People who work at a desk, sleep in a warm room or push a pram want a breeze that they can take along. They need a small clip-on fan that goes on an edge or bar with one hand, also stands free on a table, and hangs from a wall screw. They aim it by hand, and it must stay aimed. It runs from the USB-C lead of a phone charger or power bank, in dry rooms and in fair weather outdoors, from 0 to 40 °C. Children will be near it. It should suit a living room, with one bright, metallic-looking accent.

The maker is a general producer of small household appliances. It moulds plastics and rubber, presses, turns, casts and forms metal, cuts sheet goods, paints, plates and assembles electronics, and buys catalogue parts.

| Need | Target or limit |
|---|---|
| Yearly volume | 200,000 |
| Edges gripped | 3 to 55 mm thick |
| Hand force to put it on | at most 45 N |
| Holds its place and its aim | against twice its own weight, in any direction |
| Aim | full turn sideways; from straight up to 45° down |
| Mass | at most 400 g |
| Height standing; width of the fan's head with its support | at most 225 mm; 185 mm |
| Free-standing, running | stable on a 10° slope |
| Supply | 5 V, at most 1 A |
| Plug to accept | USB-C, grip 12.35 × 6.5 mm, 25 mm long |
| Air speed 0.3 m in front | at least 2 m/s |
| Noise at 1 m | at most 45 dB(A) |
| Running life | 3,000 h |
| Guarding | a 12 mm test finger can't reach moving parts |
| Wall screw | 8 mm head, 4 mm shank |

# The design

**What the edge and the hand ask for**

Three loads matter. The clamp must hold twice the weight, which at the 400 g limit is 8 N. The joints must hold the head against the same jolt. And one hand must open the clamp with 45 N or less.

A screw clamp would grip hard, but it takes one hand to hold the fan and another to turn the screw. I choose two jaws on a hinge, closed by a spring. The lower jaw is also the stand: a tray of 144 × 81 mm on four rubber feet, with a keyhole for the wall screw. That saves the mass of a separate base.

**Aiming without a heavy joint**

One ball joint under the head would be simple. But if the head takes half of the mass limit, about 2 N, and sits 90 mm above the ball, it loads the ball with 180 N mm when laid flat, and 360 N mm at twice gravity. A yoke that holds the head near its centre of mass avoids this. I estimate 24 N mm about the tilt axis, to be confirmed by weighing. A second, upright joint under the yoke gives the swivel.

Friction that depends on how tightly a screw is driven into plastic fades as the plastic creeps. So at each pivot the screw pulls an acetal bush solidly onto its boss, and the bush's flange squeezes a wave washer from 1.9 to 0.8 mm. At 21 N/mm that is 23 N. The yoke rubs on the cage's boss at a radius of 10.9 mm, and the washer at 7.1 mm. With friction of 0.35 and 0.15, two pivots hold 2 × 23 × (0.35 × 10.9 + 0.15 × 7.1) = 220 N mm. The neck carries two nested washers and holds about as much.

**The head**

The width limit leaves room for an impeller of 120 mm. One of 100 mm with the same 43 mm hub has only 65 % of the blade area, so the air must move 1.54 times as fast for the same flow. At roughly the fifth power of speed, that adds 9 dB. Three broad blades with 15° of pitch at the tip advance about 106 mm a turn. At the 2,500 rpm that I ask of the motor, this caps the air at 4.4 m/s near the tip; what reaches the user must be measured.

Brushes are doubtful for 3,000 hours, so I buy a brushless 5 V, 3 W motor. It draws 0.6 A. It has a third lead for speed, and one button steps the board through three speeds and off.

The grille has 40 spokes. Alone, they would leave 8.4 mm at the rim; 28 would leave 12.7 mm, and the finger would pass. But a small child's finger is thinner, and IEC 61032 has a 5.6 mm probe for it. So three thin rings cross the spokes, and leave 5.2 mm at most. The cage behind has 60 ribs, 5.3 mm apart or less at their inner faces; with 42 the gap would be 8.3 mm. The motor and board sit in a pod at its centre, closed by a rear cover. The plug points along the tilt axis, so that it swings through the yoke with the head.

The yoke's band is 3.7 mm thick where it leaves the arms and swells to 5 mm at the neck. Beside the slots near the neck, 55 N pressing down on one pivot cap gives 55 × 61 / 76 = 44 MPa, about where ABS yields. A band of 3.2 mm throughout would yield there at about 23 N.

**Grip from 3 to 55 mm**

The spring is a double torsion spring of 2.1 mm wire round the hinge pin. Its loop presses the lower tail down, its legs press the upper tail up. The rate is 17.9 N mm per degree. It is wound 74° when shut and 129° when the tails meet, so its torque runs from 1,320 to 2,300 N mm. A thumb pressing squarely on the curved tail, 57 mm from the pin, needs 2,300 / 57 = 40 N.

A flat pad at the nose alone would bear about 77 mm from the pin. I give the upper pad a heel at 52 mm as well. An 18 mm board opens the jaw by about 20°, so the heel presses with 94 × 17.9 / 52 = 32 N; the nose would manage about 20 N. Thin sheet under 5 mm meets the toe at the nose first, with 18 N. Edges over about 46 mm don't fit under the heel, and are held by the slope and toe in front of it. Wide open, the toe stands 65 mm above the lower pad.

A wall in the lower jaw rises 7 mm above the pad and stops the edge 53 mm behind the nose, so that rubber touches it before the bare skirts do.

**How the pieces are made**

At 200,000 a year the shells are injection moulded in ABS: jaws, yoke, cage, grille, cover, caps and button. Draft is 0.6° on most faces, and the jaws' ribs are thinner than their walls. The hinge holes, the yoke's eyes and the cage's pivot bosses need slides. The cage's slots open straight to the back, so its ribs need none. The impeller's blades don't overlap along the axis, so two mould halves make it.

The lower pad has one thickness and is die-cut from EPDM sheet. The upper pad has a heel and toe, so it is moulded in rubber. The spring is formed from music wire, and the hinge pin is cold headed. The bright accent is a copper-plated ring, heat staked into the grille's centre.

Motor, switch, screws, wave washers, shims, feet and the spring ring on the impeller's hub are bought.

**Putting it together**

Feet, lower pad and spring go into the lower jaw. The upper jaw first gets its pad and the yoke, whose screw is driven from below while that side is open. A fixture then presses the jaws together against the spring until the pin is in, and caps cover its ends.

In the head, the motor is screwed into the cage, then the board with its button, then the cover, which traps the button. The impeller goes on from the front, and the grille snaps in. The head is held between the yoke's arms while the two bushes go in from outside with their washers and screws. The pivot caps close the eyes.

**Check against the brief**

- Edges of 3 to 55 mm: the opening is met, with 65 mm at the toe. Above about 46 mm the edge's corner bears on a slope of the upper pad and needs a friction of about 0.4. That, and round pram bars, are to be tested.
- Hand force: not yet shown. The sum gives 40 N near the tail's end against 45 N, but a spring 10 % strong needs 44 N, and friction at the pin comes on top. The spring's drawing needs a torque tolerance that allows for both, and samples must be measured.
- Holds its place: to be tested at the worst place. Hung tail-down from 3 mm sheet, a fan of 359 g with 2 mm spring wire would hold 1.7 to 2 times its weight, by my estimate. More preload would help, but it raises the hand force and the wire's stress. The 2.1 mm wire gives 1.05⁴ = 1.22 times the torque for 5 % more stress. At 369 g the fan then holds 1.7 × 1.22 × 359 / 369 = 2.0 times its weight at the low end of my estimate. Nothing is to spare, so a sample must prove it under twice its weight.
- Holds its aim: met on the estimated weight and friction, about 220 N mm at either joint against 48.
- Aim: met. Both joints turn all round, also with the 25 mm plug; only the cord limits repeated turns.
- Mass: met, about 369 g against 400 g.
- Height: met. The tilt axis is 126 mm up and the head sweeps 76 mm, so 202 mm at any tilt, against 225 mm. Width over the pivot caps: met, 167 mm against 185 mm.
- 10° slope: to be tested. I estimate 11° at full speed.
- Supply: met when running, with 5 V and 0.6 A against 1 A; the starting current must be measured, and limited by the board if it is higher. Plug: met; the recess is 14 mm wide and open to the back.
- Air speed and noise: to be tested.
- Running life: to be tested, with the motor's supplier.
- 0 to 40 °C and fair weather outdoors: not shown. Sunlight fades plain ABS and makes it brittle, so the shells need a UV-stabilised grade, and a sample must run at both temperatures.
- Guarding: met for the 12 mm finger, with 5.3 mm at the widest. That is also under the 5.6 mm of the probe for small children, but the ribs can give a little, so a moulded sample must be probed. The air lost to the rings and the closer ribs is to be measured.
- Wall screw: met, with a 12.5 mm hole and a 4.6 mm slot.
- Volume: every process suits 200,000 a year; cost is not worked out.

Some weak spots stay. Standing free with the head 30° down, the fan tips at about 1.2 N on the button, before the 1.6 N switch clicks; the user must steady it. At 45° down it tips below 1 N, and the feet already stand at the tray's edge. So the instructions, still to be written, must show it switched by a pinch, with a finger on the button and the thumb under the pod, which puts no push on the stand. The yoke has little to spare if someone leans on one side. The button's press fit of 0.06 mm is smaller than the scatter of its parts, so some will sit loose, though the flange keeps them in. Before release the button's bore needs crush ribs, which aren't in the model yet. The three speeds must be proved on the first boards.

The fan isn't released until a moulded sample has been probed, hung from 3 mm sheet under twice its weight, and switched by a pinch at every aim while standing free.

design.py (build123d, millimetres) builds the pieces and their assembly, and ends with product, the parts list, where each made piece names the folder of its shop programs. Its other words: bodies: what moves as one, the first standing still; joins: how the copies of a body hold; joints: a tree, each at 0 in the pose drawn; holds_by: the pair that keeps a setting, or hand, or load; flexible: thin and springy; stops: copies that meet at the end of a range; springs: their two ends; cables: drawn only; order: each copy with the way it comes from, and how far; show: about six seconds of the product at work; set: formed after fitting; yearly: how many are made in a year; spec: the ratings, loads, sizes and flows of such a product. Part 1 of 2:

FILE: design.py
"""Clip-on USB fan: a caged head tilts in a yoke, which swivels on a spring clamp."""
from math import asin, atan2, cos, degrees, radians, sin, sqrt, tan

from build123d import *


DRAFT = 0.6
SLOPE = tan(radians(DRAFT))
WALL, RIB = 2.5, 1.3
LEAN, SWIVEL, TILT = 15, 5, 17  # the upper jaw when shut, the yoke on it, the head in the yoke

# Lower jaw: z = 0 is its underside, the tail points to +x
JAW_R, JAW_END, JAW_H, JAW_BEVEL = 40.5, 31.5, 10, 2  # the round ends are centred at +-JAW_END
HINGE_X, HINGE_Z = 12.5, 21
LUG_R, LUG_IN, LUG_OUT, LUG_T, LUG_BORE = 6.5, 24.3, 31.7, 2.2, 5.3
RIB_TOP, CROSS_RIBS, KEY_RIB, LOOP_RIB = 7.5, (-27, -7), 32.5, 40
KEY_X, KEY_D, KEY_SLOT, KEY_END, KEY_WALL = 29, 12.5, 4.6, 42, 15  # keyhole for a 4 mm wall screw
SPINE_TOP, TAIL_RIB_TOPS, MIDDLE_RIB_TOPS = 9.5, (12, 4.5), (5.7, 4.5)  # the ribs along it
PAD_R, PAD_CHORD, PAD_T, PAD_Z = 37, 16, 8, 3  # the chord is measured from the nose's centre
STOP_X, STOP_Z = -18, 18  # the pad's tongue runs back to a wall, which keeps a table's edge off the bare skirts
FOOT_D, FOOT_H, FOOT_X, FOOT_Y = 10, 1, 45, 30

# Upper jaw: the origin is on the hinge, the nose lies along -x
NOSE_X, TAIL_X, TAIL_RAKE, TAIL_R = -43.5, 24, 25.5, 80  # the tail curves up on TAIL_R from x = 0
SKIRT_Z, TOP_Z, BEVEL_W, BEVEL_H = 11.5, 22, 3, 4.8
EAR_R, EAR_IN, EAR_PLATE, EAR_BLEND = 9.6, 32, 35, 10
EAR_LEDGE = 1  # the hinge cap's barbs catch behind it, which lengthens their fingers
SEAT_X, SEAT_Z = -17, 21  # the yoke's neck stands here
OPENING = 55  # degrees until the tails meet; the upper pad's toe is then 65 above the lower pad
SPINE_Y, BRACE_X = 24, -38  # the ribs under it
PIN_D, PIN_L, PIN_HEAD_D, PIN_HEAD_H, PIN_SEAT = 5, 75, 8, 1.2, 37.5
HINGE_CAP_D = 16

# Upper pad, in the upper jaw's frame: its heel grips edges up to 45 thick, its face and toe those up to 63.5
PAD_END, PAD_FACE, PAD_SHOULDER = -50, 11, 15.3
HEEL_X, HEEL_L, HEEL_CORES, HEEL_CORE_D, HEEL_CORE_L = -52, 6, 6, 4, 11
TOE_X, TOE_W, TOE_DIP = -76.5, 22, 2.5  # shut, the toe dips into a notch of the lower pad
NOTCH_X = -31  # from the centre of the lower jaw's nose

# Spring
WIRE, COIL_R, COIL_PITCH, LOOP_R, LOOP_TIP = 2.1, 6, 2.2, 22.7, 59.5
COIL_TURNS, LEG_L, PRELOAD = 9, 52, 74  # shut, it is wound PRELOAD degrees; wide open, the wire is at 74% of its strength

# Yoke: the origin is on the tilt axis
YOKE_R, YOKE_T, YOKE_DROP, YOKE_END_R = 81.2, 3.2, 3.3, 12  # the band's arc is centred YOKE_DROP below the axis
YOKE_SWELL = 1.8  # for strength, the band thickens by this toward the neck
ARM_IN, ARM_OUT = 75.2, 79.8
COLLAR_R, COLLAR_H = 11, 1.2  # round each pivot cap
SLOT_W, SLOT_FROM, SLOT_TO = 7, 25, 74.5  # degrees below the axis
NECK_R, NECK_Z = 12.5, -91
NECK_RIBS = 4
PIVOT_CAP_D, PIVOT_CAP_X = 20, 83.4

# Each cap snaps in with two barbed fingers, through windows in the floor of its recess
CAP_WALL, FINGER_W, FINGER_T, FINGER_BARB = 1.1, 4, 0.9, 0.45
HINGE_FINGER_R, PIVOT_FINGER_R = 6.7, 9.35

# Friction joint: one wave washer presses at each pivot, and two nested ones at the neck
EYE_T, BUSH_D, FLANGE_D, FLANGE_T, KEY_L = 2.2, 9.4, 16, 2.5, 2.4
WAVE_D, WAVE_BORE, WAVE_T, WAVE_H = 15.6, 12.8, 0.2, 0.8  # 1.9 high when free, 21 N/mm
SHIM_BORE, SHIM_T, END_PLAY = 10, 0.2, 0.3  # pulled through END_PLAY, the shim meets a shoulder of the bush
NECK_FLOOR = EYE_T - WAVE_T
BOSS_D, PILOT_D, CLEAR_D, WELL_D, WEB = 6, 2.4, 3.2, 6.2, 1.4  # for a 3 mm screw for plastics
SCREW_D, SCREW_L, SCREW_SEAT, PILOT_L = 3, 10, 4, 8
CHEEK_SOCKET, NECK_SOCKET = (10.3, 2.8, 7), (8.7, 7, 9)  # radius, depth, and reach of the web; a cap's barbs pass round the short one

# Head: z is the fan's axis, and the air leaves toward +z
PIVOT_Z = -2.5  # the tilt axis
FRONT_Z, GRILLE_Z, HUB_Z = 23, 17, 21  # the grille's front, back and centre
RIM_IN, RIM_OUT, RIM_Z, HUB_R = 64, 71.3, 19.3, 19
SPOKES, SPOKE_W = 40, 1.7
RINGS, RING_W, RING_H = (47, 53, 59), 1.2, 2  # across the spokes, where a small child's finger would pass between them
GATE_FLAT = 0.4  # at the bottom of the rim, it keeps the stub of the gate off the cage's lip
TRIM_IN, TRIM_OUT, TRIM_Z = 13.9, 17.5, 19
PEGS, PEG_D, PEG_HEAD_D, PEG_HEAD_H = 3, 1.8, 3.3, 0.8  # heat staked
HOOK_ANGLES, HOOK_W, HOOK_BARB = (36, 90, 144, 216, 270, 324), 3.4, 0.75
TABS, TAB_W, TAB_H = 2, 4, 2  # the grille seats only with these in their notches, and its hooks between the ribs
CAGE_R, LIP_Z, BAND_IN, BAND_Z, CHEEK_Z = 73, 18.6, 70, 6, -18
CAGE_RIBS, CAGE_RIB_W = 60, 2.3
CHEEK_R, CHEEK_FOOT_R = 11.4, 15  # the pivot bosses
POD_R, POD_Z, POD_WALL, STEP_R, STEP_Z = 41.5, -24, 2, 23, -17
HOOP_IN, HOOP_OUT = (63.8, -26), (66, -24)  # the hoop's front edges
CAGE_INSIDE = [(BAND_IN, BAND_Z + 0.5), (67.5, -21), HOOP_OUT, HOOP_IN, (POD_R, -35.5)]
CAGE_OUTSIDE = [(POD_R - 1, -39.6), (62.5, -31), (70.5, -24), (71.5, -22)]
POD_IN, POD_BACK, POST_Z, COVER_Z = 38.9, -40, -43, -56
POD_LIP_T, POD_LIP_H, POD_LIP_GAP = 1.05, 1.4, 0.35  # the cover fits over this lip
BLADES, BLADE_T, BLADE_R = 3, 1.6, 60
BLADE_OUTLINE = [(20.5, 60), (30, 50), (42, 38), (52, 33.5), (57.5, 39), (BLADE_R, 54), (BLADE_R, 74), (58.8, 89), (55.5, 98), (49, 107.5), (41, 116), (30, 123), (20.5, 126)]  # radius, angle
SPINNER_R, SPINNER_FRONT, SPINNER_BACK = 21.5, 5.5, -14
CLIP_BORE, CLIP_T, CLIP_L, HUB_SLIT = 6.2, 0.5, 4, 1  # a spring ring shuts the impeller's slit hub on the shaft
VENTS, VENT_D, VENT_PCD, COVER_VENTS = 10, 4, 36, 7  # the spinner draws air in at the cover, past the motor

# Motor, board and button
MOTOR_D, MOTOR_H, MOTOR_Z, MOTOR_PCD, MOTOR_SPIGOT = 28, 16, STEP_Z - POD_WALL, 19, 10
GROMMET_L, GROMMET_Z, WASHER_T = 4, -8.8, 0.5
SHAFT_D, SHAFT_IN, SHAFT_OUT, SHAFT_FLAT, SHAFT_FLAT_L = 3, 10.8, 12, 2.5, 7
HUB_SEAT = MOTOR_Z + SHAFT_OUT - SHAFT_FLAT_L
BOARD_T, BOARD_W, PORT_X = 1.6, 47, 32  # the board faces the cover, so that its +x is the head's -x
BOARD_OUTLINE = [(PORT_X - BOARD_W, 9), (10, -16), (PORT_X, -16), (PORT_X, 6), (7, 32.5), (PORT_X - BOARD_W, 32.5)]
BOARD_SCREWS = [(-10, 27), (26, -11.5)]
COVER_PCD, COVER_ANGLES = 66, (135, 315)
LAMP_Y, LEAD_Y, LEAD_PITCH, LEAD_H = 6, 16, 2, 2.7  # the motor's leads end in a JST PH plug
SWITCH_Y, STEM_D, STEM_L, STEM_Z, SWITCH_TRAVEL = 29.5, 3.5, 8.35, 4, 0.25  # the stem points up, out of the pod's top
SWITCH_LEGS = [(2.25, 0, 1), (3.5, -2.5, 1.3)]  # x, y and hole, on each side
BUTTON_D, BUTTON_GRIP, BUTTON_PROUD, BUTTON_FLANGE_D, BUTTON_FLANGE_T = 8, 4.5, 2, 10, 1
BUTTON_Z, TONGUE_W, TONGUE_PLAY = POST_Z - BOARD_T - STEM_Z, 13, 0.25  # half of its hole is in a tongue of the pod, half in the cover
PORT_W, PORT_Z, PORT_TOP, PORT_WALL = 14, -42.7, -48.4, 1.5  # takes the 12.35 x 6.5 grip of a USB-C plug; one 30 long passes the yoke all round

BOTTOM = (Align.CENTER, Align.CENTER, Align.MIN)
TOP = (Align.CENTER, Align.CENTER, Align.MAX)


def polar(r, angle):
    return r * cos(radians(angle)), r * sin(radians(angle))


def both_sides(shape, about=Plane.XZ):
    return [shape, shape.mirror(about)]


def section(*points, plane=Plane.XZ):
    """A closed outline, of (radius, z) where it is revolved."""
    return plane * Face(Wire.make_polygon(points))


def rib(a, b, base, top, width=RIB):
    """A drafted rib from a to b, which rises or hangs from base to top."""
    middle, way = (Vector(a) + Vector(b)) / 2, Vector(b) - Vector(a)
    with BuildPart() as part:
        with BuildSketch(Plane((middle.X, middle.Y, base), way, (0, 0, top - base))):
            Rectangle(way.length, width)
        extrude(amount=abs(top - base), taper=DRAFT)
    return part.part


def pivot_socket(r, depth, reach):
    """Cores a pivot boss out below z = 0. It leaves a screw boss, and a web that keys the bush."""
    with BuildPart() as socket:
        revolve(section((BOSS_D / 2, 0), (r, 0), (r - 0.1, -depth), (BOSS_D / 2 + 0.1, -depth)), Axis.Z)
        add(rib((-reach, 0), (reach, 0), -depth, 0, WEB), mode=Mode.SUBTRACT)
        Cone(PILOT_D / 2 - PILOT_L * SLOPE, PILOT_D / 2, PILOT_L, align=TOP)
    return socket.part


def cap_seat(d, floor, bore, finger_r):
    """The recess for a cap above z = 0. A bore and two windows pierce its floor."""
    back, inner = -floor - 0.5, finger_r - FINGER_T - FINGER_BARB - 0.1
    with BuildPart() as seat:
        revolve(section((inner, 0), (finger_r + 0.13, 0), (finger_r + 0.1, back), (inner + 0.05, back)), Axis.Z)
        add(rib((-d, 0), (d, 0), 0, back, FINGER_W + 0.6), mode=Mode.INTERSECT)
        revolve(section((0, back), (bore / 2, back), (bore / 2, 0), (d / 2 + 0.15, 0), (d / 2 + 0.25, 5), (0, 5)), Axis.Z)
    return seat.part


def pad_outline():
    """The lower pad: the nose's segment with a notch in front, and a tongue between the long ribs."""
    with BuildSketch() as outline:
        Circle(PAD_R)
        split(bisect_by=Plane.YZ.offset(-PAD_CHORD), keep=Keep.BOTTOM)
        with Locations((-PAD_CHORD, 0)):
            Rectangle(PAD_CHORD + JAW_END + STOP_X - 1.2, 2 * KEY_WALL - 2, align=(Align.MIN, Align.CENTER))
        with Locations((NOTCH_X, 0)):
            Rectangle(PAD_R, TOE_W + 1.5, align=(Align.MAX, Align.CENTER), mode=Mode.SUBTRACT)
        fillet(outline.vertices(), 0.8)
    return outline.sketch


def long_rib(y, *top):
    """A rib along the lower jaw. Its top runs through the points (x, z), with rounded corners."""
    start, end = top[0][0], top[-1][0]
    with BuildPart() as part:
        with BuildSketch(Plane.XZ) as side:
            Polygon((start, 0), (end, 0), *top[::-1], align=None)
            fillet([v for v in side.vertices() if start + 0.1 < v.X < end - 0.1], 1.5)
        extrude(amount=JAW_R, both=True)
        add(rib((-2 * JAW_R, y), (2 * JAW_R, y), 1, 2 * JAW_H), mode=Mode.INTERSECT)
    return part.part


def tray(inset):
    with BuildPart() as body:
        with BuildSketch(Plane.XY.offset(JAW_H).reverse()):
            SlotCenterToCenter(2 * JAW_END, 2 * (JAW_R - inset))
        extrude(amount=JAW_H - inset, taper=DRAFT)
        chamfer(body.faces().sort_by(Axis.Z)[0].edges(), JAW_BEVEL - 0.5 * inset)
    return body.part


def make_lower_jaw():
    long_y, pad_x, tail_x = LUG_IN + RIB / 2, -JAW_END - PAD_CHORD + 1, JAW_END + JAW_R
    inner, outer = MIDDLE_RIB_TOPS
    with BuildPart() as jaw:
        add(rib((CROSS_RIBS[1], -JAW_R), (CROSS_RIBS[1], JAW_R), 1, RIB_TOP))
        for side in (-1, 1):
            for x in (pad_x, CROSS_RIBS[0]):
                add(rib((x, side * KEY_WALL), (x, side * JAW_R), 1, RIB_TOP))
            add(long_rib(side * long_y, *zip((HINGE_X, tail_x), TAIL_RIB_TOPS)))
            add(long_rib(side * KEY_WALL, (pad_x, RIB_TOP - 1), (pad_x + 4, SPINE_TOP), (HINGE_X, SPINE_TOP), (HINGE_X + 8, RIB_TOP - 1), (KEY_RIB, RIB_TOP - 1)))
            add(rib((KEY_RIB, side * 7), (KEY_RIB, side * JAW_R), 1, RIB_TOP - 0.5))
            add(rib((LOOP_RIB, side * 19), (LOOP_RIB, side * long_y), 1, RIB_TOP - 2))
        add(long_rib(0, (KEY_RIB + KEY_WALL, inner), (LOOP_TIP - 2.5, inner), (LOOP_TIP - 2, 2)))  # the loop's tip lies in the gap
        add(long_rib(0, (LOOP_TIP + 3, 2), (LOOP_TIP + 3.5, outer), (tail_x, outer)))
        wall = [(KEY_RIB, KEY_WALL + r, z) for r, z in ((-RIB / 2, 1), (RIB / 2, 1), (RIB / 2 - 5.5 * SLOPE, RIB_TOP - 1), (5.5 * SLOPE - RIB / 2, RIB_TOP - 1))]
        revolve(section(*wall, plane=Plane.XY), Axis((KEY_RIB, 0, 0), (0, 0, -1)), 180)
        add(tray(1), mode=Mode.INTERSECT)
        add(rib((STOP_X, -KEY_WALL), (STOP_X, KEY_WALL), 1, STOP_Z, 1.7))  # the depth stop stands above the rim and the pad
        add(long_rib(0, (STOP_X, STOP_Z - 1), (CROSS_RIBS[1], RIB_TOP - 1)))
        with BuildPart():
            add(tray(0))
            add(tray(WALL), mode=Mode.SUBTRACT)
        add(both_sides(hinge_lug()))
        extrude(Pos(-JAW_END, 0, 1) * pad_outline(), PAD_Z - 1)  # the pad's seat
        with BuildSketch():
            with Locations((KEY_X, 0)):
                Circle(KEY_D / 2)
            SlotCenterPoint(((KEY_X + KEY_END) / 2, 0), (KEY_END, 0), KEY_SLOT)
        extrude(amount=WALL, mode=Mode.SUBTRACT)
    return jaw.part


def hinge_lug():
    """Two round-topped plates of the lower jaw, with end walls between them."""
    middle, width, lean = (LUG_IN + LUG_OUT) / 2, LUG_OUT - LUG_IN, 30 * SLOPE
    with BuildPart() as lug:
        with BuildSketch(Plane.XZ):
            with Locations((HINGE_X, HINGE_Z)):
                Circle(LUG_R)
            Polygon((HINGE_X - LUG_R - 1.5, 2), (HINGE_X + LUG_R + 1.5, 2), (HINGE_X + LUG_R, HINGE_Z), (HINGE_X - LUG_R, HINGE_Z), align=None)
            with Locations((HINGE_X, HINGE_Z)):
                Circle(LUG_BORE / 2, mode=Mode.SUBTRACT)
        extrude(amount=-JAW_R)
        add(rib((0, middle), (30, middle), 2, 32, width + lean), mode=Mode.INTERSECT)
        add(rib((HINGE_X - LUG_R + 1, middle), (HINGE_X + LUG_R - 1, middle), 32, WALL, width - 2 * LUG_T + lean), mode=Mode.SUBTRACT)
        add(rib((0, middle), (30, middle), 32, HINGE_Z - 4, width - 2 * LUG_T + lean), mode=Mode.SUBTRACT)
    return lug.part


def above(z, ears=False):
    """All that lies above a surface of the upper jaw: flat at z over the nose, then curving up."""
    with BuildPart() as room:
        with BuildSketch(Plane.XZ) as side:
            with Locations((0, SKIRT_Z + TAIL_R)):
                Circle(SKIRT_Z + TAIL_R - z)
            with Locations((0, z)):
                Rectangle(110, 100, align=(Align.MAX, Align.MIN))
            if ears:
                Circle(EAR_R)
                Polygon((-EAR_R, 0), (EAR_R, 0), (EAR_R + 0.6, 15), (-EAR_R - 0.6, 15), align=None)
                fillet([v for v in side.vertices() if 5 < v.Y < 15 and EAR_R < abs(v.X) < 12], EAR_BLEND)
        extrude(amount=60, both=True)
    return room.part


def jaw_outline(inset):
    """The upper jaw's plan, with draft. The tail is raked, to stay square to the curve."""
    with BuildPart() as outline:
        for z in (-12, 62):
            tail = TAIL_X - (z - SKIRT_Z) * tan(radians(TAIL_RAKE))
            with BuildSketch(Plane.XY.offset(z)):
                with Locations(((NOSE_X + tail) / 2, 0)):
                    SlotCenterToCenter(tail - NOSE_X, 2 * (JAW_R - inset - z * SLOPE))
        loft(ruled=True)
    return outline.part


def jaw_body(inset):
    with BuildPart() as body:
        add(jaw_outline(inset))
        add(above(TOP_Z - inset), mode=Mode.SUBTRACT)
        top = body.faces().filter_by(Plane.XY).sort_by(Axis.Z)[-1]
        chamfer(top.edges().sort_by(Axis.X)[0], BEVEL_W - 0.2 * inset, BEVEL_H - 0.3 * inset, reference=top)
    return body.part


def ear_hollow():
    """Cores an ear out from the inside. It leaves two edge ribs with a ledge each, and a web that bears on the lug."""
    with BuildPart() as hollow:
        for x, y in ((EAR_R - 1.6, EAR_PLATE - EAR_LEDGE), (HINGE_FINGER_R - 0.7, EAR_PLATE)):
            add(rib((-x, EAR_IN), (x, EAR_IN), -EAR_R - 1, TOP_Z - WALL, 2 * (y - EAR_IN)))
        add(rib((0, EAR_IN), (0, JAW_R), TOP_Z, PIN_D / 2 + 0.5, 1.7), mode=Mode.SUBTRACT)
    return hollow.part


EAR = Location((0, PIN_SEAT, 0), (-90, 0, 0))
EAR_FLOOR = PIN_SEAT - EAR_PLATE + 0.1


def ear_bore():
    """The pin's tight hole through an ear, and the seat of its cap."""
    return EAR * cap_seat(HINGE_CAP_D, EAR_FLOOR + EAR_LEDGE, PIN_D - 0.06, HINGE_FINGER_R)


# The spring's coils bear on the pin, its loop on the lower jaw's floor, its legs on the upper jaw's curve
COIL_SHIFT = COIL_R - (WIRE + PIN_D) / 2 - 0.05
COIL_X, COIL_Z = HINGE_X + polar(COIL_SHIFT, LEAN)[0], HINGE_Z + polar(COIL_SHIFT, LEAN)[1]
LOOP_RUN, LOOP_FALL = LOOP_TIP - COIL_X, COIL_Z - WALL - WIRE / 2
LOOP_L = sqrt(LOOP_RUN**2 + LOOP_FALL**2 - COIL_R**2)
LOOP_ANGLE = degrees(atan2(COIL_R, LOOP_L) - atan2(LOOP_FALL, LOOP_RUN))
CURVE_Z = SKIRT_Z + TAIL_R
LEG_ANGLE = LEAN + degrees(atan2(CURVE_Z, -COIL_SHIFT) - asin((CURVE_Z - TOP_Z + WALL + WIRE / 2 + COIL_R) / CURVE_Z))
WIND = 360 * COIL_TURNS + 180 - LEG_ANGLE + LOOP_ANGLE
LEG_Y = LOOP_R - COIL_PITCH * WIND / 360


def make_upper_jaw():
    nose_x, tail_x = NOSE_X - JAW_R, TAIL_X + JAW_R
    with BuildPart() as jaw:
        for side in (-1, 1):  # the outer ribs flank the pad, the middle ones carry the neck, the inner ones guide the spring's legs
            for start, end, y in ((nose_x, tail_x, SPINE_Y), (BRACE_X, EAR_R, NECK_R - 1), (SEAT_X + NECK_R - 1, tail_x, LEG_Y + 2.2)):
                add(rib((start, side * y), (end, side * y), 2 * TOP_Z + 1, SKIRT_Z + 2.5, 1.8))
        for x in (PAD_END + 0.9, BRACE_X):  # the first closes the pad's pocket
            add(rib((x, -JAW_R), (x, JAW_R), TOP_Z, SKIRT_Z + 2.5))
        add(above(SKIRT_Z + 3), mode=Mode.INTERSECT)
        with Locations((SEAT_X, 0, SEAT_Z - NECK_FLOOR)):
            Cylinder(NECK_R + 2, NECK_FLOOR, align=BOTTOM)
        add(jaw_body(1), mode=Mode.INTERSECT)
        with BuildPart():
            add(jaw_body(0))
            add(above(SKIRT_Z, ears=True), mode=Mode.INTERSECT)
            with BuildPart(mode=Mode.SUBTRACT):
                add(jaw_body(WALL))
                with BuildPart(mode=Mode.SUBTRACT):
                    with BuildSketch(Plane.XZ):
                        Circle(EAR_R)
                        Polygon((-EAR_R, 0), (EAR_R, 0), (EAR_R + 1, 25), (-EAR_R - 1, 25), align=None)
                    extrude(amount=JAW_R, both=True)
                    add(rib((-20, 0), (20, 0), -EAR_R - 1, 26, 2 * EAR_IN + 0.3), mode=Mode.SUBTRACT)
        add([*both_sides(ear_hollow()), *both_sides(ear_bore())], mode=Mode.SUBTRACT)
        with Locations((SEAT_X, 0, SEAT_Z)):
            Cylinder(NECK_R + 0.3, 2, align=BOTTOM, mode=Mode.SUBTRACT)
            Cylinder(BUSH_D / 2 + 0.15, 6, mode=Mode.SUBTRACT)
    return jaw.part

def make_spring():
    """A double torsion spring; the origin is the middle of its coils."""
    def on_coil(angle, y):
        return Vector(polar(COIL_R, angle)[0], y, polar(COIL_R, angle)[1])

    loop_way, leg_way = (Vector(cos(radians(a)), 0, sin(radians(a))) for a in (LOOP_ANGLE, LEG_ANGLE))
    steps = 12 * COIL_TURNS
    coil = [on_coil(LOOP_ANGLE - 90 - WIND * k / steps, LOOP_R - (LOOP_R - LEG_Y) * k / steps) for k in range(steps + 1)]
    corner, tip = coil[0] + loop_way * (LOOP_L - LOOP_R), on_coil(LOOP_ANGLE - 90, 0) + loop_way * LOOP_L
    with BuildPart() as spring:
        with BuildLine() as path:
            TangentArc(corner, tip, tangent=loop_way)
            Line(corner, coil[0])
            Spline(*coil, tangents=(-loop_way, leg_way), tangent_scalars=(1, 1))
            Line(coil[-1], coil[-1] + leg_way * LEG_L)
        with BuildSketch(Plane(tip, z_dir=(0, 1, 0))):
            Circle(WIRE / 2)
        sweep(path=path.wire(), is_frenet=True)
        mirror(about=Plane.XZ)
    return spring.part


def make_hinge_pin():
    """z = 0 is under the head; the shank is knurled where it sits in the ear."""
    with BuildPart() as pin:
        Cylinder(PIN_D / 2, PIN_L, align=TOP)
        chamfer(pin.edges().sort_by(Axis.Z)[0], 0.5)
        Cylinder(PIN_HEAD_D / 2, PIN_HEAD_H, align=BOTTOM)
        chamfer(pin.edges().sort_by(Axis.Z)[-1], 0.3)
    return pin.part


def cap_notch(d, height):
    """Frees the fingers from the cap's skirt, below the mouth of the recess."""
    return rib((-d - 15, 0), (d + 15, 0), -6, min(height - CAP_WALL, 3.2), FINGER_W + 2.2)

def cap(d, height, edge, floor, finger_r):
    """z = 0 is its rim, which stands on the floor of the recess. The barbs catch behind that floor."""
    r, roof, catch, inner = d / 2, height - CAP_WALL, -floor - 0.2, finger_r - FINGER_T
    with BuildPart() as cup:
        revolve(section((0, roof), (r - CAP_WALL - 0.1, roof), (r - CAP_WALL, 0), (r, 0), (r - 0.02 * height, height), (0, height)), Axis.Z)
        chamfer(cup.edges().sort_by(Axis.Z)[-1], edge)
        add(cap_notch(d, height), mode=Mode.SUBTRACT)
        with BuildPart():
            revolve(section((inner - 0.09, roof), (finger_r, roof), (finger_r, catch), (finger_r + FINGER_BARB, catch), (finger_r + FINGER_BARB, catch - 0.3),
                            (finger_r - 0.05, catch - 1.4), (inner, catch - 1.4)), Axis.Z)
            add(rib((-d, 0), (d, 0), roof, catch - 2, FINGER_W), mode=Mode.INTERSECT)
    return cup.part


def make_hinge_cap():
    return cap(HINGE_CAP_D, JAW_R - PIN_SEAT, 0.3, EAR_FLOOR + EAR_LEDGE, HINGE_FINGER_R)


def make_pivot_cap():
    return cap(PIVOT_CAP_D, PIVOT_CAP_X - ARM_IN - EYE_T, 0.8, EYE_T, PIVOT_FINGER_R)


def make_pad():
    with BuildPart() as pad:
        extrude(pad_outline(), PAD_T)
    return pad.part


def shut(x, dip=0):
    """The point of the upper jaw's frame that lies at x, and dip below the lower pad's face, when the clamp is shut."""
    return x, (PAD_Z + PAD_T - HINGE_Z - dip) / cos(radians(LEAN)) - x * tan(radians(LEAN))


def make_upper_pad():
    """Its flat back is glued to the jaw's plate, in a pocket that takes the shear."""
    back, r, tip = TOP_Z - WALL, PAD_R + 0.3, NOSE_X - JAW_R
    with BuildPart() as pad:
        with BuildSketch(Plane.XZ) as heel:
            Polygon((PAD_END, back), (tip, back), (tip, PAD_FACE), (HEEL_X - HEEL_L - 3, PAD_FACE), shut(HEEL_X - HEEL_L), shut(HEEL_X), (PAD_END, PAD_FACE), align=None)
            fillet(heel.vertices().sort_by(Axis.Y)[:2], 2)
        extrude(amount=SPINE_Y - 0.9, both=True)
        with BuildSketch(Plane.XZ) as toe:
            Polygon((TOE_X + 0.3, PAD_FACE), (tip, PAD_FACE), shut(tip, TOE_DIP), shut(TOE_X, TOE_DIP), align=None)
            fillet(toe.vertices().sort_by(Axis.Y)[0], 0.5)
        extrude(amount=TOE_W / 2, both=True)
        revolve(Pos(NOSE_X, 0) * section((0, 0), (r, 0), (r, PAD_SHOULDER), (r - 2.5, back), (0, back)), Axis((NOSE_X, 0, 0), (0, 0, 1)), mode=Mode.INTERSECT)
        with Locations((HEEL_X - HEEL_L / 2, 0, back)), GridLocations(0, HEEL_CORE_D + 3.2, 1, HEEL_CORES):
            Cylinder(HEEL_CORE_D / 2, HEEL_CORE_L, align=TOP, mode=Mode.SUBTRACT)
    return pad.part


def make_pivot_bush():
    """z = 0 seats on the screw boss, and the flange presses the wave washer. The skirt's flared slot keys it; a groove on top shows the slot, and turns it."""
    shoulder, under = EYE_T + SHIM_T + END_PLAY, EYE_T + SHIM_T + WAVE_H
    top, r, step, slot = under + FLANGE_T, BUSH_D / 2, WAVE_BORE / 2 - 0.2, WEB / 2 + 0.1
    with BuildPart() as bush:
        revolve(section((CLEAR_D / 2, 0), (BOSS_D / 2 + 0.15, 0), (BOSS_D / 2 + 0.2, -KEY_L), (r - 0.4, -KEY_L), (r - 0.05, 0.6 - KEY_L), (r, shoulder), (step, shoulder), (step, under),
                        (FLANGE_D / 2, under), (FLANGE_D / 2, top), (WELL_D / 2, top), (WELL_D / 2, SCREW_SEAT), (CLEAR_D / 2, SCREW_SEAT)), Axis.Z)
        extrude(section((slot, 0), (slot, -1), (slot + 1.2, -KEY_L), (-slot - 1.2, -KEY_L), (-slot, -1), (-slot, 0), plane=Plane.YZ), BUSH_D, both=True, mode=Mode.SUBTRACT)
        with Locations((0, 0, top)):
            Box(FLANGE_D - 3, 1.2, 0.8, align=TOP, mode=Mode.SUBTRACT)
    return bush.part


EYE = Location((ARM_IN + EYE_T, 0, 0), (0, 90, 90))


def arm_bore():
    """The eye through the end of a yoke's arm, and the seat of its cap."""
    return EYE * cap_seat(PIVOT_CAP_D, EYE_T, BUSH_D + 0.3, PIVOT_FINGER_R)


def yoke_slot():
    inner, outer, flare = YOKE_R - YOKE_T - YOKE_SWELL - 1, YOKE_R + 1, 0.3
    centre = Pos(0, 0, -YOKE_DROP)
    with BuildPart() as slot:
        revolve(centre * Rot(Y=SLOT_FROM) * section((inner, -SLOT_W / 2 - flare), (outer, -SLOT_W / 2), (outer, SLOT_W / 2), (inner, SLOT_W / 2 + flare), plane=Plane.XY),
                Axis(centre.position, (0, 1, 0)), SLOT_TO - SLOT_FROM)
        with Locations(*[centre * Rot(Y=90 + a) * Pos(0, 0, inner) for a in (SLOT_FROM, SLOT_TO)]):
            Cone(SLOT_W / 2 + flare, SLOT_W / 2, outer - inner, align=BOTTOM)
    return slot.part


def make_yoke():
    inner, foot = YOKE_R - YOKE_T, YOKE_END_R + 1.2
    with BuildPart() as yoke:
        with BuildSketch(Plane.XZ):
            with Locations((0, -YOKE_DROP)):
                Circle(YOKE_R)
                Rectangle(2 * YOKE_R, 20, align=(Align.CENTER, Align.MIN))
            Rectangle(2 * ARM_OUT, 200, mode=Mode.INTERSECT)
        extrude(amount=foot + 1, both=True)
        with BuildSketch(Plane.YZ):  # the band widens toward the neck for draft
            Circle(YOKE_END_R)
            Polygon((-YOKE_END_R, 0), (-foot, NECK_Z), (foot, NECK_Z), (YOKE_END_R, 0), align=None)
        extrude(amount=YOKE_R, both=True, mode=Mode.INTERSECT)
        with Locations((0, 0, NECK_Z)):
            Cone(NECK_R - 0.1, NECK_R + 0.1, 12, align=BOTTOM)
        with Locations(*[Location((side * ARM_OUT, 0, 0), (0, 90 * side, 0)) for side in (1, -1)]):
            Cone(YOKE_END_R - 0.3, COLLAR_R, COLLAR_H, align=BOTTOM)
        with BuildPart(mode=Mode.SUBTRACT):
            with BuildSketch(Plane.XZ):
                with Locations((0, YOKE_SWELL - YOKE_DROP)):
                    Circle(inner)
                    Rectangle(2 * inner, 40, align=(Align.CENTER, Align.MIN))
                with Locations((0, -CHEEK_R)):  # drafted faces, on which the cage's bosses bear
                    Trapezoid(2 * (ARM_IN + 80 * SLOPE), 160, 90 - DRAFT, rotation=180, mode=Mode.INTERSECT)
            extrude(amount=20, both=True)
        add([*both_sides(arm_bore(), Plane.YZ), *both_sides(yoke_slot(), Plane.YZ)], mode=Mode.SUBTRACT)
        add(Pos(0, 0, NECK_Z) * Rot(X=180) * pivot_socket(*NECK_SOCKET), mode=Mode.SUBTRACT)
        with PolarLocations(0, NECK_RIBS):  # they brace the screw boss, above the bush's skirt
            add(rib((BOSS_D / 2 - 0.6, 0), (NECK_R - 1, 0), NECK_Z + NECK_SOCKET[1] + 0.5, NECK_Z + KEY_L + 0.3, 3))
    return yoke.part


def grille_tab(play):
    """A tab behind the grille's rim; with play, its notch in the cage."""
    inner, outer, end = BAND_IN - 0.5 - play, RIM_OUT - 0.15 + play, GRILLE_Z - TAB_H - play
    with BuildPart() as tab:
        revolve(section((inner, GRILLE_Z), (outer, GRILLE_Z), (outer - 0.05, end), (inner + 0.05, end)), Axis.Z)
        add(rib((RIM_IN, 0), (CAGE_R, 0), GRILLE_Z, BAND_Z, TAB_W + 2 * play), mode=Mode.INTERSECT)
    return tab.part


def make_grille():
    with BuildPart() as grille:
        revolve(section((RIM_IN, GRILLE_Z), (RIM_IN + 0.1, FRONT_Z - 0.5), (RIM_IN + 0.7, FRONT_Z), (RIM_OUT - 0.4, RIM_Z + 0.4), (RIM_OUT - 0.05, RIM_Z - 0.2), (RIM_OUT, GRILLE_Z),
                        (BAND_IN - 0.7, GRILLE_Z), (BAND_IN - 0.8, GRILLE_Z + 1.4), (RIM_IN + 2.4, GRILLE_Z + 2.9), (RIM_IN + 1.9, GRILLE_Z + 2.6), (RIM_IN + 1.8, GRILLE_Z)), Axis.Z)
        revolve(section((0, HUB_Z + 0.2), (TRIM_IN - 0.4, HUB_Z + 0.2), (TRIM_IN - 0.2, HUB_Z), (TRIM_IN - 0.15, TRIM_Z), (TRIM_OUT + 0.15, TRIM_Z), (TRIM_OUT + 0.2, HUB_Z),
                        (HUB_R - 0.1, HUB_Z), (HUB_R, GRILLE_Z), (TRIM_IN - 1.8, GRILLE_Z), (TRIM_IN - 2, TRIM_Z + 0.2), (0, TRIM_Z + 0.2)), Axis.Z)
        with BuildPart(mode=Mode.PRIVATE) as spoke:
            for r, front in ((HUB_R - 0.6, HUB_Z - 0.4), (RIM_IN + 0.9, FRONT_Z - 0.4)):
                with BuildSketch(Plane.YZ.offset(r)):
                    with BuildLine():
                        nose = SPOKE_W / 2 - 0.1
                        Polyline((nose, front - nose), (SPOKE_W / 2, GRILLE_Z), (-SPOKE_W / 2, GRILLE_Z), (-nose, front - nose))
                        ThreePointArc((-nose, front - nose), (0, front - 0.05), (nose, front - nose))
                    make_face()
            loft(ruled=True)
        with PolarLocations(0, SPOKES):
            add(spoke.part)
        for r in RINGS:
            revolve(section((r - RING_W / 2, GRILLE_Z), (r + RING_W / 2, GRILLE_Z), (r + RING_W / 2 - 0.05, GRILLE_Z + RING_H), (r - RING_W / 2 + 0.05, GRILLE_Z + RING_H)), Axis.Z)
        with BuildPart(mode=Mode.PRIVATE) as hook:  # snaps behind the cage's band
            revolve(section((BAND_IN - 1.65, GRILLE_Z + 2), (BAND_IN, GRILLE_Z + 2), (BAND_IN, GRILLE_Z), (BAND_IN - 0.1, BAND_Z - 0.1), (BAND_IN + HOOK_BARB, BAND_Z - 0.3), (BAND_IN + HOOK_BARB, BAND_Z - 0.7),
                            (BAND_IN - 0.5, BAND_Z - 3), (BAND_IN - 1.45, BAND_Z - 3)), Axis.Z)
            add(rib((RIM_IN, 0), (CAGE_R, 0), RIM_Z, 0, HOOK_W), mode=Mode.INTERSECT)
        add([Rot(Z=a) * hook.part for a in HOOK_ANGLES])
        with PolarLocations(0, TABS):
            add(grille_tab(0))
        with BuildSketch(Plane.YZ):
            Polygon((-CAGE_R, GRILLE_Z), (GATE_FLAT - RIM_OUT, GRILLE_Z), (GATE_FLAT - RIM_OUT + 0.1, FRONT_Z), (-CAGE_R, FRONT_Z), align=None)
        extrude(amount=RIM_OUT, both=True, mode=Mode.SUBTRACT)
        with PolarLocations((TRIM_IN + TRIM_OUT) / 2, PEGS, 90):
            Cylinder(PEG_D / 2 + 0.125, 2 * TRIM_Z, mode=Mode.SUBTRACT)
    return grille.part


def make_trim_ring(staked=True):
    """As moulded, its pegs are straight and longer by what makes their heads."""
    middle, height = (TRIM_IN + TRIM_OUT) / 2, HUB_Z - TRIM_Z
    with BuildPart() as ring:
        with BuildSketch(Plane.XZ):
            with BuildLine():
                Polyline((TRIM_IN + 0.05, height + 0.2), (TRIM_IN, 0), (TRIM_OUT, 0), (TRIM_OUT - 0.05, height - 0.1))
                ThreePointArc((TRIM_OUT - 0.05, height - 0.1), (middle, height + 0.6), (TRIM_IN + 0.05, height + 0.2))
            make_face()
        revolve()
        with PolarLocations(middle, PEGS, 90):
            Cylinder(PEG_D / 2, TRIM_Z - GRILLE_Z, align=TOP)
            with Locations((0, 0, GRILLE_Z - TRIM_Z)):
                d = PEG_HEAD_D if staked else PEG_D
                Cylinder(d / 2, PEG_HEAD_H * (PEG_HEAD_D / d) ** 2, align=TOP)
    return ring.part


def cage_slot(start):
    """The opening between two ribs of the cage, from z = start to the back."""
    side = [(r, r * tan(radians(180 / CAGE_RIBS)) - CAGE_RIB_W / 2 + (BAND_Z - POST_Z) * SLOPE) for r in (POD_R - 3, CAGE_R + 2)]
    with BuildPart() as slot:
        with BuildSketch(Plane.XY.offset(POST_Z)):
            Polygon(*[(r, -y) for r, y in side], *side[::-1], align=None)
        extrude(amount=start - POST_Z, taper=DRAFT)
        fillet(slot.edges().group_by(Axis.Z)[-1].sort_by(SortBy.LENGTH)[-2:], 0.6)
    return slot.part


COVER_SCREWS = [polar(COVER_PCD / 2, a) for a in COVER_ANGLES]
MOTOR_HOLES = [polar(MOTOR_PCD / 2, a) for a in range(45, 360, 90)]
MOTOR_SCREWS = MOTOR_HOLES[::2]
CHEEKS = [Location((side * ARM_IN, 0, PIVOT_Z), (0, 90 * side, 0)) for side in (1, -1)]
POD_FRONT = [(POD_R - 0.2, POD_Z - 0.8), (POD_R - 1, POD_Z), (STEP_R, POD_Z), (STEP_R - 0.2, STEP_Z), (MOTOR_SPIGOT / 2 + 0.1, STEP_Z)]
BAND_FRONT = [(CAGE_R, LIP_Z - 0.4), (CAGE_R - 0.4, LIP_Z), (RIM_OUT + 0.3, LIP_Z), (RIM_OUT + 0.2, GRILLE_Z), (BAND_IN + 0.25, GRILLE_Z)]


def button_hole():
    return Location((0, POD_IN - 2, BUTTON_Z), (-90, 0, 0)) * Solid.make_cylinder(BUTTON_D / 2 + 0.4, 6)


def tongue_room(play):
    """Bounds the pod's tongue; with play, it is the notch in the cover."""
    return rib((0, POD_IN - 3), (0, POD_R + 2), POD_BACK, BUTTON_Z - play, TONGUE_W + 2 * play)


def make_cage():
    lip, floor = POD_IN + POD_LIP_T, POD_Z - POD_WALL
    post = floor - POST_Z
    with BuildPart() as cage:
        revolve(section(*BAND_FRONT, *CAGE_INSIDE, (POD_R - 1, CAGE_INSIDE[-1][1]), *CAGE_OUTSIDE), Axis.Z)
        slot, short_slot = cage_slot(BAND_Z), cage_slot(CHEEK_Z)  # five short ones at each pivot leave a solid cheek
        add([Rot(Z=360 * k / CAGE_RIBS) * (short_slot if (k + 2) % (CAGE_RIBS // 2) < 5 else slot) for k in range(CAGE_RIBS)], mode=Mode.SUBTRACT)
        revolve(section(HOOP_IN, HOOP_OUT, (HOOP_OUT[0] - 0.1, HOOP_OUT[1] - 3), (HOOP_IN[0] + 0.1, HOOP_IN[1] - 2.7)), Axis.Z)
        revolve(section(CAGE_INSIDE[-1], *POD_FRONT, (MOTOR_SPIGOT / 2 + 0.1, MOTOR_Z), (STEP_R - 2.1, MOTOR_Z),
                        (STEP_R - 1.9, floor), (POD_IN - 0.2, floor), (POD_IN, POD_BACK - POD_LIP_H), (lip - 0.05, POD_BACK - POD_LIP_H),
                        (lip, POD_BACK), (POD_R - 0.1, POD_BACK)), Axis.Z)
        with Locations(*[(x, y, MOTOR_Z) for x, y in MOTOR_SCREWS]):  # clearance for M2.5
            Cylinder(2.9 / 2, POD_WALL, align=BOTTOM, mode=Mode.SUBTRACT)
        with Locations((0, 0, MOTOR_Z)), PolarLocations(VENT_PCD / 2, VENTS):
            Cylinder(VENT_D / 2, POD_WALL, align=BOTTOM, mode=Mode.SUBTRACT)
        with Locations(*[(-x, y, POST_Z) for x, y in BOARD_SCREWS], *[(x, y, POST_Z) for x, y in COVER_SCREWS]):
            Cone(BOSS_D / 2, BOSS_D / 2 + 0.2, post, align=BOTTOM)
            Cone(PILOT_D / 2, PILOT_D / 2 - post * SLOPE, post, align=BOTTOM, mode=Mode.SUBTRACT)
        with BuildPart():
            revolve(section((POD_IN, POD_BACK), (POD_R - 0.1, POD_BACK), (POD_R - 0.25, BUTTON_Z), (POD_IN + 0.25, BUTTON_Z)), Axis.Z)
            add(tongue_room(0), mode=Mode.INTERSECT)
            add(button_hole(), mode=Mode.SUBTRACT)
        with PolarLocations(0, TABS):
            add(grille_tab(0.2), mode=Mode.SUBTRACT)
        with BuildPart(mode=Mode.PRIVATE) as boss:
            foot = BAND_IN + 0.3 - ARM_IN
            with BuildSketch(Plane.XZ):
                with BuildLine():
                    Polyline((CHEEK_R, 0), (0, 0), (0, foot), (CHEEK_FOOT_R, foot))
                    RadiusArc((CHEEK_FOOT_R, foot), (CHEEK_R, 0), 7)
                make_face()
            revolve()
        with Locations(*CHEEKS):
            add(boss.part)
            add(pivot_socket(*CHEEK_SOCKET), mode=Mode.SUBTRACT)  # its pilot hole runs through, and the screw ends flush inside
    return cage.part


def usb_port():
    """The recess for the plug's grip. It points along the tilt axis, and is open to the side and the back."""
    return rib((-PORT_X, 0), (-POD_R - 1, 0), COVER_Z, PORT_Z, PORT_W)


def usb_window():
    """Opens the end of that recess for the socket and the board's edge."""
    return rib((-PORT_X - 0.4, 0), (2 * PORT_WALL - PORT_X, 0), POD_BACK, PORT_TOP, PORT_W + 3 * PORT_WALL)


def make_cover():
    """Closes the back of the pod."""
    outer, floor = POD_R - 0.1, COVER_Z + POD_WALL
    rebate, step = POD_IN + POD_LIP_T + POD_LIP_GAP, POD_BACK - POD_LIP_H - 0.1
    with BuildPart() as cover:
        with BuildSketch(Plane.XZ) as profile:
            Polygon((0, COVER_Z), (outer - 0.25, COVER_Z), (outer, POD_BACK), (rebate, POD_BACK), (rebate - 0.05, step), (outer - POD_WALL - 0.2, step), (outer - POD_WALL - 0.4, floor), (0, floor), align=None)
            for z, radius in ((COVER_Z, 2.5), (floor, 0.7)):
                fillet(profile.vertices().filter_by(lambda v: v.X > 1 and abs(v.Y - z) < 0.01), radius)
        revolve()
        with Locations(*[(x, y, POST_Z) for x, y in COVER_SCREWS]):
            Cone(WELL_D / 2 + 1.6, WELL_D / 2 + 1.4, POST_Z - floor, align=TOP)
            Cylinder(CLEAR_D / 2, POD_WALL, align=TOP, mode=Mode.SUBTRACT)
            with Locations((0, 0, -POD_WALL)):
                Cone(WELL_D / 2 + 0.2, WELL_D / 2, POST_Z - POD_WALL - COVER_Z, align=TOP, mode=Mode.SUBTRACT)
        with Locations((0, LAMP_Y, COVER_Z)):
            Cylinder(1, POD_WALL, align=BOTTOM, mode=Mode.SUBTRACT)
        with BuildSketch(Plane.XY.offset(COVER_Z)):
            with Locations((0, -17)), GridLocations(5, 0, COVER_VENTS, 1):
                SlotOverall(22, 2, rotation=90)
        extrude(amount=POD_WALL, mode=Mode.SUBTRACT)
        add(rib((PORT_WALL - PORT_X, 0), (1.5 - POD_R, 0), floor, step, PORT_W + 2 * PORT_WALL))
        add([usb_port(), usb_window(), tongue_room(TONGUE_PLAY), button_hole()], mode=Mode.SUBTRACT)
    return cover.part

def blade_surface(top, bottom):
    """A slab that follows the blade's helical middle surface, from top to bottom above it."""
    with BuildPart() as slab:
        for angle in range(30, 131, 25):
            root, tip = -6 + 0.19 * (angle - 80), 2.5 + 0.295 * (angle - 80)  # 28 degrees of pitch at the root, 15 at the tip
            with BuildSketch(Plane.XZ.rotated((0, 0, angle))):
                Polygon((SPINNER_R - 1.5, root + bottom), (BLADE_R + 2, tip + bottom), (BLADE_R + 2, tip + top), (SPINNER_R - 1.5, root + top), align=None)
        loft()
    return slab.part

def make_impeller():
    """Turns clockwise, seen from the front."""
    lean, seat = 0.35, HUB_SEAT
    with BuildPart() as impeller:
        with BuildSketch(Plane.XZ) as profile:
            Polygon((0, SPINNER_FRONT), (0, SPINNER_FRONT - 1.8), (SPINNER_R - 2.1, SPINNER_FRONT - 1.8), (SPINNER_R - 1.7, SPINNER_BACK), (SPINNER_R, SPINNER_BACK), (SPINNER_R - lean, SPINNER_FRONT), align=None)
            for z, radius in ((SPINNER_FRONT, 2), (SPINNER_FRONT - 1.8, 0.6)):
                fillet(profile.vertices().filter_by(lambda v: v.X > 1 and abs(v.Y - z) < 0.01), radius)
        revolve()
        with BuildPart(mode=Mode.PRIVATE) as blade:
            with BuildSketch(Plane.XY.offset(-20)):
                with BuildLine():
                    edge = Spline(*[polar(*p) for p in BLADE_OUTLINE])
                    RadiusArc(edge @ 1, edge @ 0, BLADE_OUTLINE[0][0])
                make_face()
            extrude(amount=40, dir=(0, 0, 1))
            add(blade_surface(BLADE_T / 2, -BLADE_T / 2), mode=Mode.INTERSECT)
        with BuildPart(mode=Mode.PRIVATE) as root:  # behind a blade, the hub's draft runs the other way
            revolve(section((SPINNER_R - 1, SPINNER_BACK), (SPINNER_R + 0.03, SPINNER_BACK), (SPINNER_R + lean, SPINNER_FRONT), (SPINNER_R - 1, SPINNER_FRONT)), Axis.Z)
            add(blade_surface(0, -40), mode=Mode.INTERSECT)
        with PolarLocations(0, BLADES):
            add(root.part)
            add(blade.part)
            add(rib((2.5, 0), (SPINNER_R - 1, 0), SPINNER_FRONT - 1, seat + SHAFT_FLAT_L, 1.5))
        with Locations((0, 0, seat)):
            Cone(CLIP_BORE / 2, CLIP_BORE / 2 + 0.2, SPINNER_FRONT - 1 - seat, align=BOTTOM)
        add(rib((0, -CLIP_BORE), (0, CLIP_BORE), seat, seat + CLIP_L + 1.5, HUB_SLIT + 0.1), mode=Mode.SUBTRACT)
        with BuildSketch(Plane.XY.offset(seat)):  # tight on the motor's shaft and its flat
            Circle(SHAFT_D / 2 - 0.02)
            split(bisect_by=Plane.YZ.offset(SHAFT_FLAT - SHAFT_D / 2), keep=Keep.BOTTOM)
        extrude(amount=SHAFT_FLAT_L + 0.3, mode=Mode.SUBTRACT)
        with Locations((0, 0, seat)):  # leads the shaft in
            Cone(SHAFT_D / 2 + 0.3, SHAFT_FLAT - SHAFT_D / 2 - 0.1, 1, align=BOTTOM, mode=Mode.SUBTRACT)
        with Locations((0, 0, seat + SHAFT_FLAT_L)):
            Cone(0.95, 0.8, SPINNER_FRONT - 1.8 - seat - SHAFT_FLAT_L, align=BOTTOM, mode=Mode.SUBTRACT)
    return impeller.part


def make_board():
    with BuildPart() as board:
        with BuildSketch():
            Polygon(*BOARD_OUTLINE, align=None)
            with Locations(*BOARD_SCREWS):
                Circle(CLEAR_D / 2, mode=Mode.SUBTRACT)
            for x, y, hole in SWITCH_LEGS:
                with Locations((x, SWITCH_Y + y), (-x, SWITCH_Y + y)):
                    Circle(hole / 2, mode=Mode.SUBTRACT)
        extrude(amount=BOARD_T)
    return board.part


def make_button():
    """A cap that is pressed onto the switch's stem, whose tip lies at z = 0. It runs clear in its hole, and its flange keeps it in the pod."""
    r, bore, top = BUTTON_D / 2, STEM_D / 2 - 0.03, POD_R + BUTTON_PROUD - SWITCH_Y - STEM_L
    flange, face = BUTTON_FLANGE_D / 2, BUTTON_FLANGE_T / 2
    with BuildPart() as button:
        revolve(section((0, top - 1.8), (bore - 0.45, top - 1.8), (bore - 0.4, 0), (bore, 0), (bore, 0.5 - BUTTON_GRIP), (bore + 0.4, -BUTTON_GRIP), (r - 0.8, -BUTTON_GRIP),
                        (r - 0.7, -face), (flange, -face), (flange - 0.02, face), (r, face), (r - 0.1, top), (0, top)), Axis.Z)
        fillet(button.edges().sort_by(Axis.Z)[-1], 0.8)
    return button.part


# Bought parts


def make_motor():
    """z = 0 is its front face. Its cable leaves the side, toward -y."""
    with BuildPart() as motor:
        Cylinder(MOTOR_D / 2, MOTOR_H, align=TOP)
        fillet(motor.edges().sort_by(Axis.Z)[0], 0.15 * MOTOR_H)
        chamfer(motor.edges().sort_by(Axis.Z)[-1], 0.6)
        with BuildSketch(Plane.XY.offset(-0.35 * MOTOR_H)):  # the joint of front plate and can
            Circle(MOTOR_D / 2)
            Circle(MOTOR_D / 2 - 0.5, mode=Mode.SUBTRACT)
        extrude(amount=-0.6, mode=Mode.SUBTRACT)
        Cylinder(MOTOR_SPIGOT / 2, 2, align=BOTTOM)
        with Locations(*MOTOR_HOLES):
            Cylinder(1.25, 4, align=TOP, mode=Mode.SUBTRACT)
        with Locations((0, 0, 2)):
            Cylinder(SHAFT_D / 2 + 0.05, SHAFT_IN + 2, align=TOP, mode=Mode.SUBTRACT)
    return motor.part


def make_motor_shaft():
    with BuildPart() as shaft:
        with Locations((0, 0, SHAFT_OUT)):
            Cylinder(SHAFT_D / 2, SHAFT_OUT + SHAFT_IN, align=TOP)
            chamfer(shaft.edges().sort_by(Axis.Z)[-1], 0.4)
        with Locations((SHAFT_FLAT, 0, SHAFT_OUT)):
            Box(SHAFT_D, SHAFT_D, SHAFT_FLAT_L, align=TOP, mode=Mode.SUBTRACT)
    return shaft.part


def make_switch():
    """Right-angle tactile switch 6 x 6. It stands on z = 0 with its terminals on the x axis, and faces +y."""
    with BuildPart() as switch:
        with Locations((0, -0.8, 0)):
            Box(7.5, 6.8, 7.2, align=BOTTOM)
        with Locations((0, -2.9, 0)):
            Box(6.9, 4, 7.2, align=BOTTOM, mode=Mode.SUBTRACT)
        for x, y, hole in SWITCH_LEGS:
            with Locations((x, y, 0), (-x, y, 0)):
                Cylinder(hole / 2 - 0.1, 3.5, align=TOP)
        with Locations(Location((0, 1.5 - SWITCH_TRAVEL, STEM_Z), (-90, 0, 0))):
            Cylinder(STEM_D / 2 + 0.1, 2, align=BOTTOM, mode=Mode.SUBTRACT)
    return switch.part


def make_switch_plunger():
    with BuildPart() as plunger:
        Cylinder(STEM_D / 2, STEM_L - 1.5, align=TOP)
    return plunger.part


def make_friction_washer():
    """A ring of three waves, at its working height."""
    def rim(d):
        wave = (WAVE_H - WAVE_T) / 2
        return Edge.make_spline([(*polar(d / 2, a), wave + wave * cos(radians(3 * a))) for a in range(0, 360, 10)], periodic=True)

    with BuildPart() as washer:
        extrude(Face.make_surface_from_curves(rim(WAVE_BORE), rim(WAVE_D)), WAVE_T, dir=(0, 0, 1))
    return washer.part


def make_shim():
    with BuildPart() as shim:
        Cylinder(FLANGE_D / 2, SHIM_T, align=BOTTOM)
        Hole(SHIM_BORE / 2)
    return shim.part


def pan_screw(d, length, head_d, head_h, point):
    with BuildPart() as screw:
        revolve(section((0, -length), (d / 2 - 0.5 * point, -length), (d / 2, point - length), (d / 2, 0), (head_d / 2, 0), (head_d / 2, 0.55 * head_h), (0.33 * head_d, head_h), (0, head_h)), Axis.Z)
        with Locations(*[Location((0, 0, head_h), (0, 0, a)) for a in (0, 90)]):
            Box(0.55 * head_d, 0.2 * d, 0.55 * head_h, align=TOP, mode=Mode.SUBTRACT)
    return screw.part


def make_screw():
    return pan_screw(SCREW_D, SCREW_L, 5.3, 2, 0.3)


def make_motor_screw():
    return pan_screw(2.5, 6, 5, 2.1, 0.3)


def make_wave_washer():
    with BuildPart() as washer:
        Cylinder(6 / 2, WASHER_T, align=BOTTOM)
        Hole(2.7 / 2)
    return washer.part


def make_hub_clip():
    """A split ring of spring steel, as fitted."""
    with BuildPart() as clip:
        revolve(section((CLIP_BORE / 2, 0), (CLIP_BORE / 2 + CLIP_T, 0), (CLIP_BORE / 2 + CLIP_T, CLIP_L), (CLIP_BORE / 2, CLIP_L)), Axis.Z, 345)
    return clip.part


def make_foot():
    with BuildPart() as foot:
        Cone(0.42 * FOOT_D, FOOT_D / 2, FOOT_H, align=TOP)
    return foot.part


BASE = Pos(0, 0, FOOT_H)
JAW = BASE * Pos(HINGE_X, 0, HINGE_Z) * Rot(Y=-LEAN)
YOKE = JAW * Pos(SEAT_X, 0, SEAT_Z - NECK_Z) * Rot(Z=SWIVEL)
HEAD = YOKE * Rot(X=90 - TILT) * Pos(0, 0, -PIVOT_Z)
SPRING = BASE * Pos(COIL_X, 0, COIL_Z)
MOTOR = HEAD * Pos(0, 0, MOTOR_Z)
BOARD = HEAD * Pos(0, 0, POST_Z) * Rot(Y=180)
SWITCH = BOARD * Pos(0, SWITCH_Y, BOARD_T)
STEM = SWITCH * Pos(0, STEM_L, STEM_Z) * Rot(X=-90)
EARS = [JAW * Rot(Z=a) * EAR for a in (180, 0)]
EYES = [YOKE * Rot(Z=a) * EYE for a in (0, 180)]
PIVOTS = [YOKE * Pos(0, 0, NECK_Z) * Rot(X=180), *[HEAD * cheek for cheek in CHEEKS]]  # neck, right, left
SHIMS = [place * Pos(0, 0, floor) for place, floor in zip(PIVOTS, (NECK_FLOOR, EYE_T, EYE_T))]
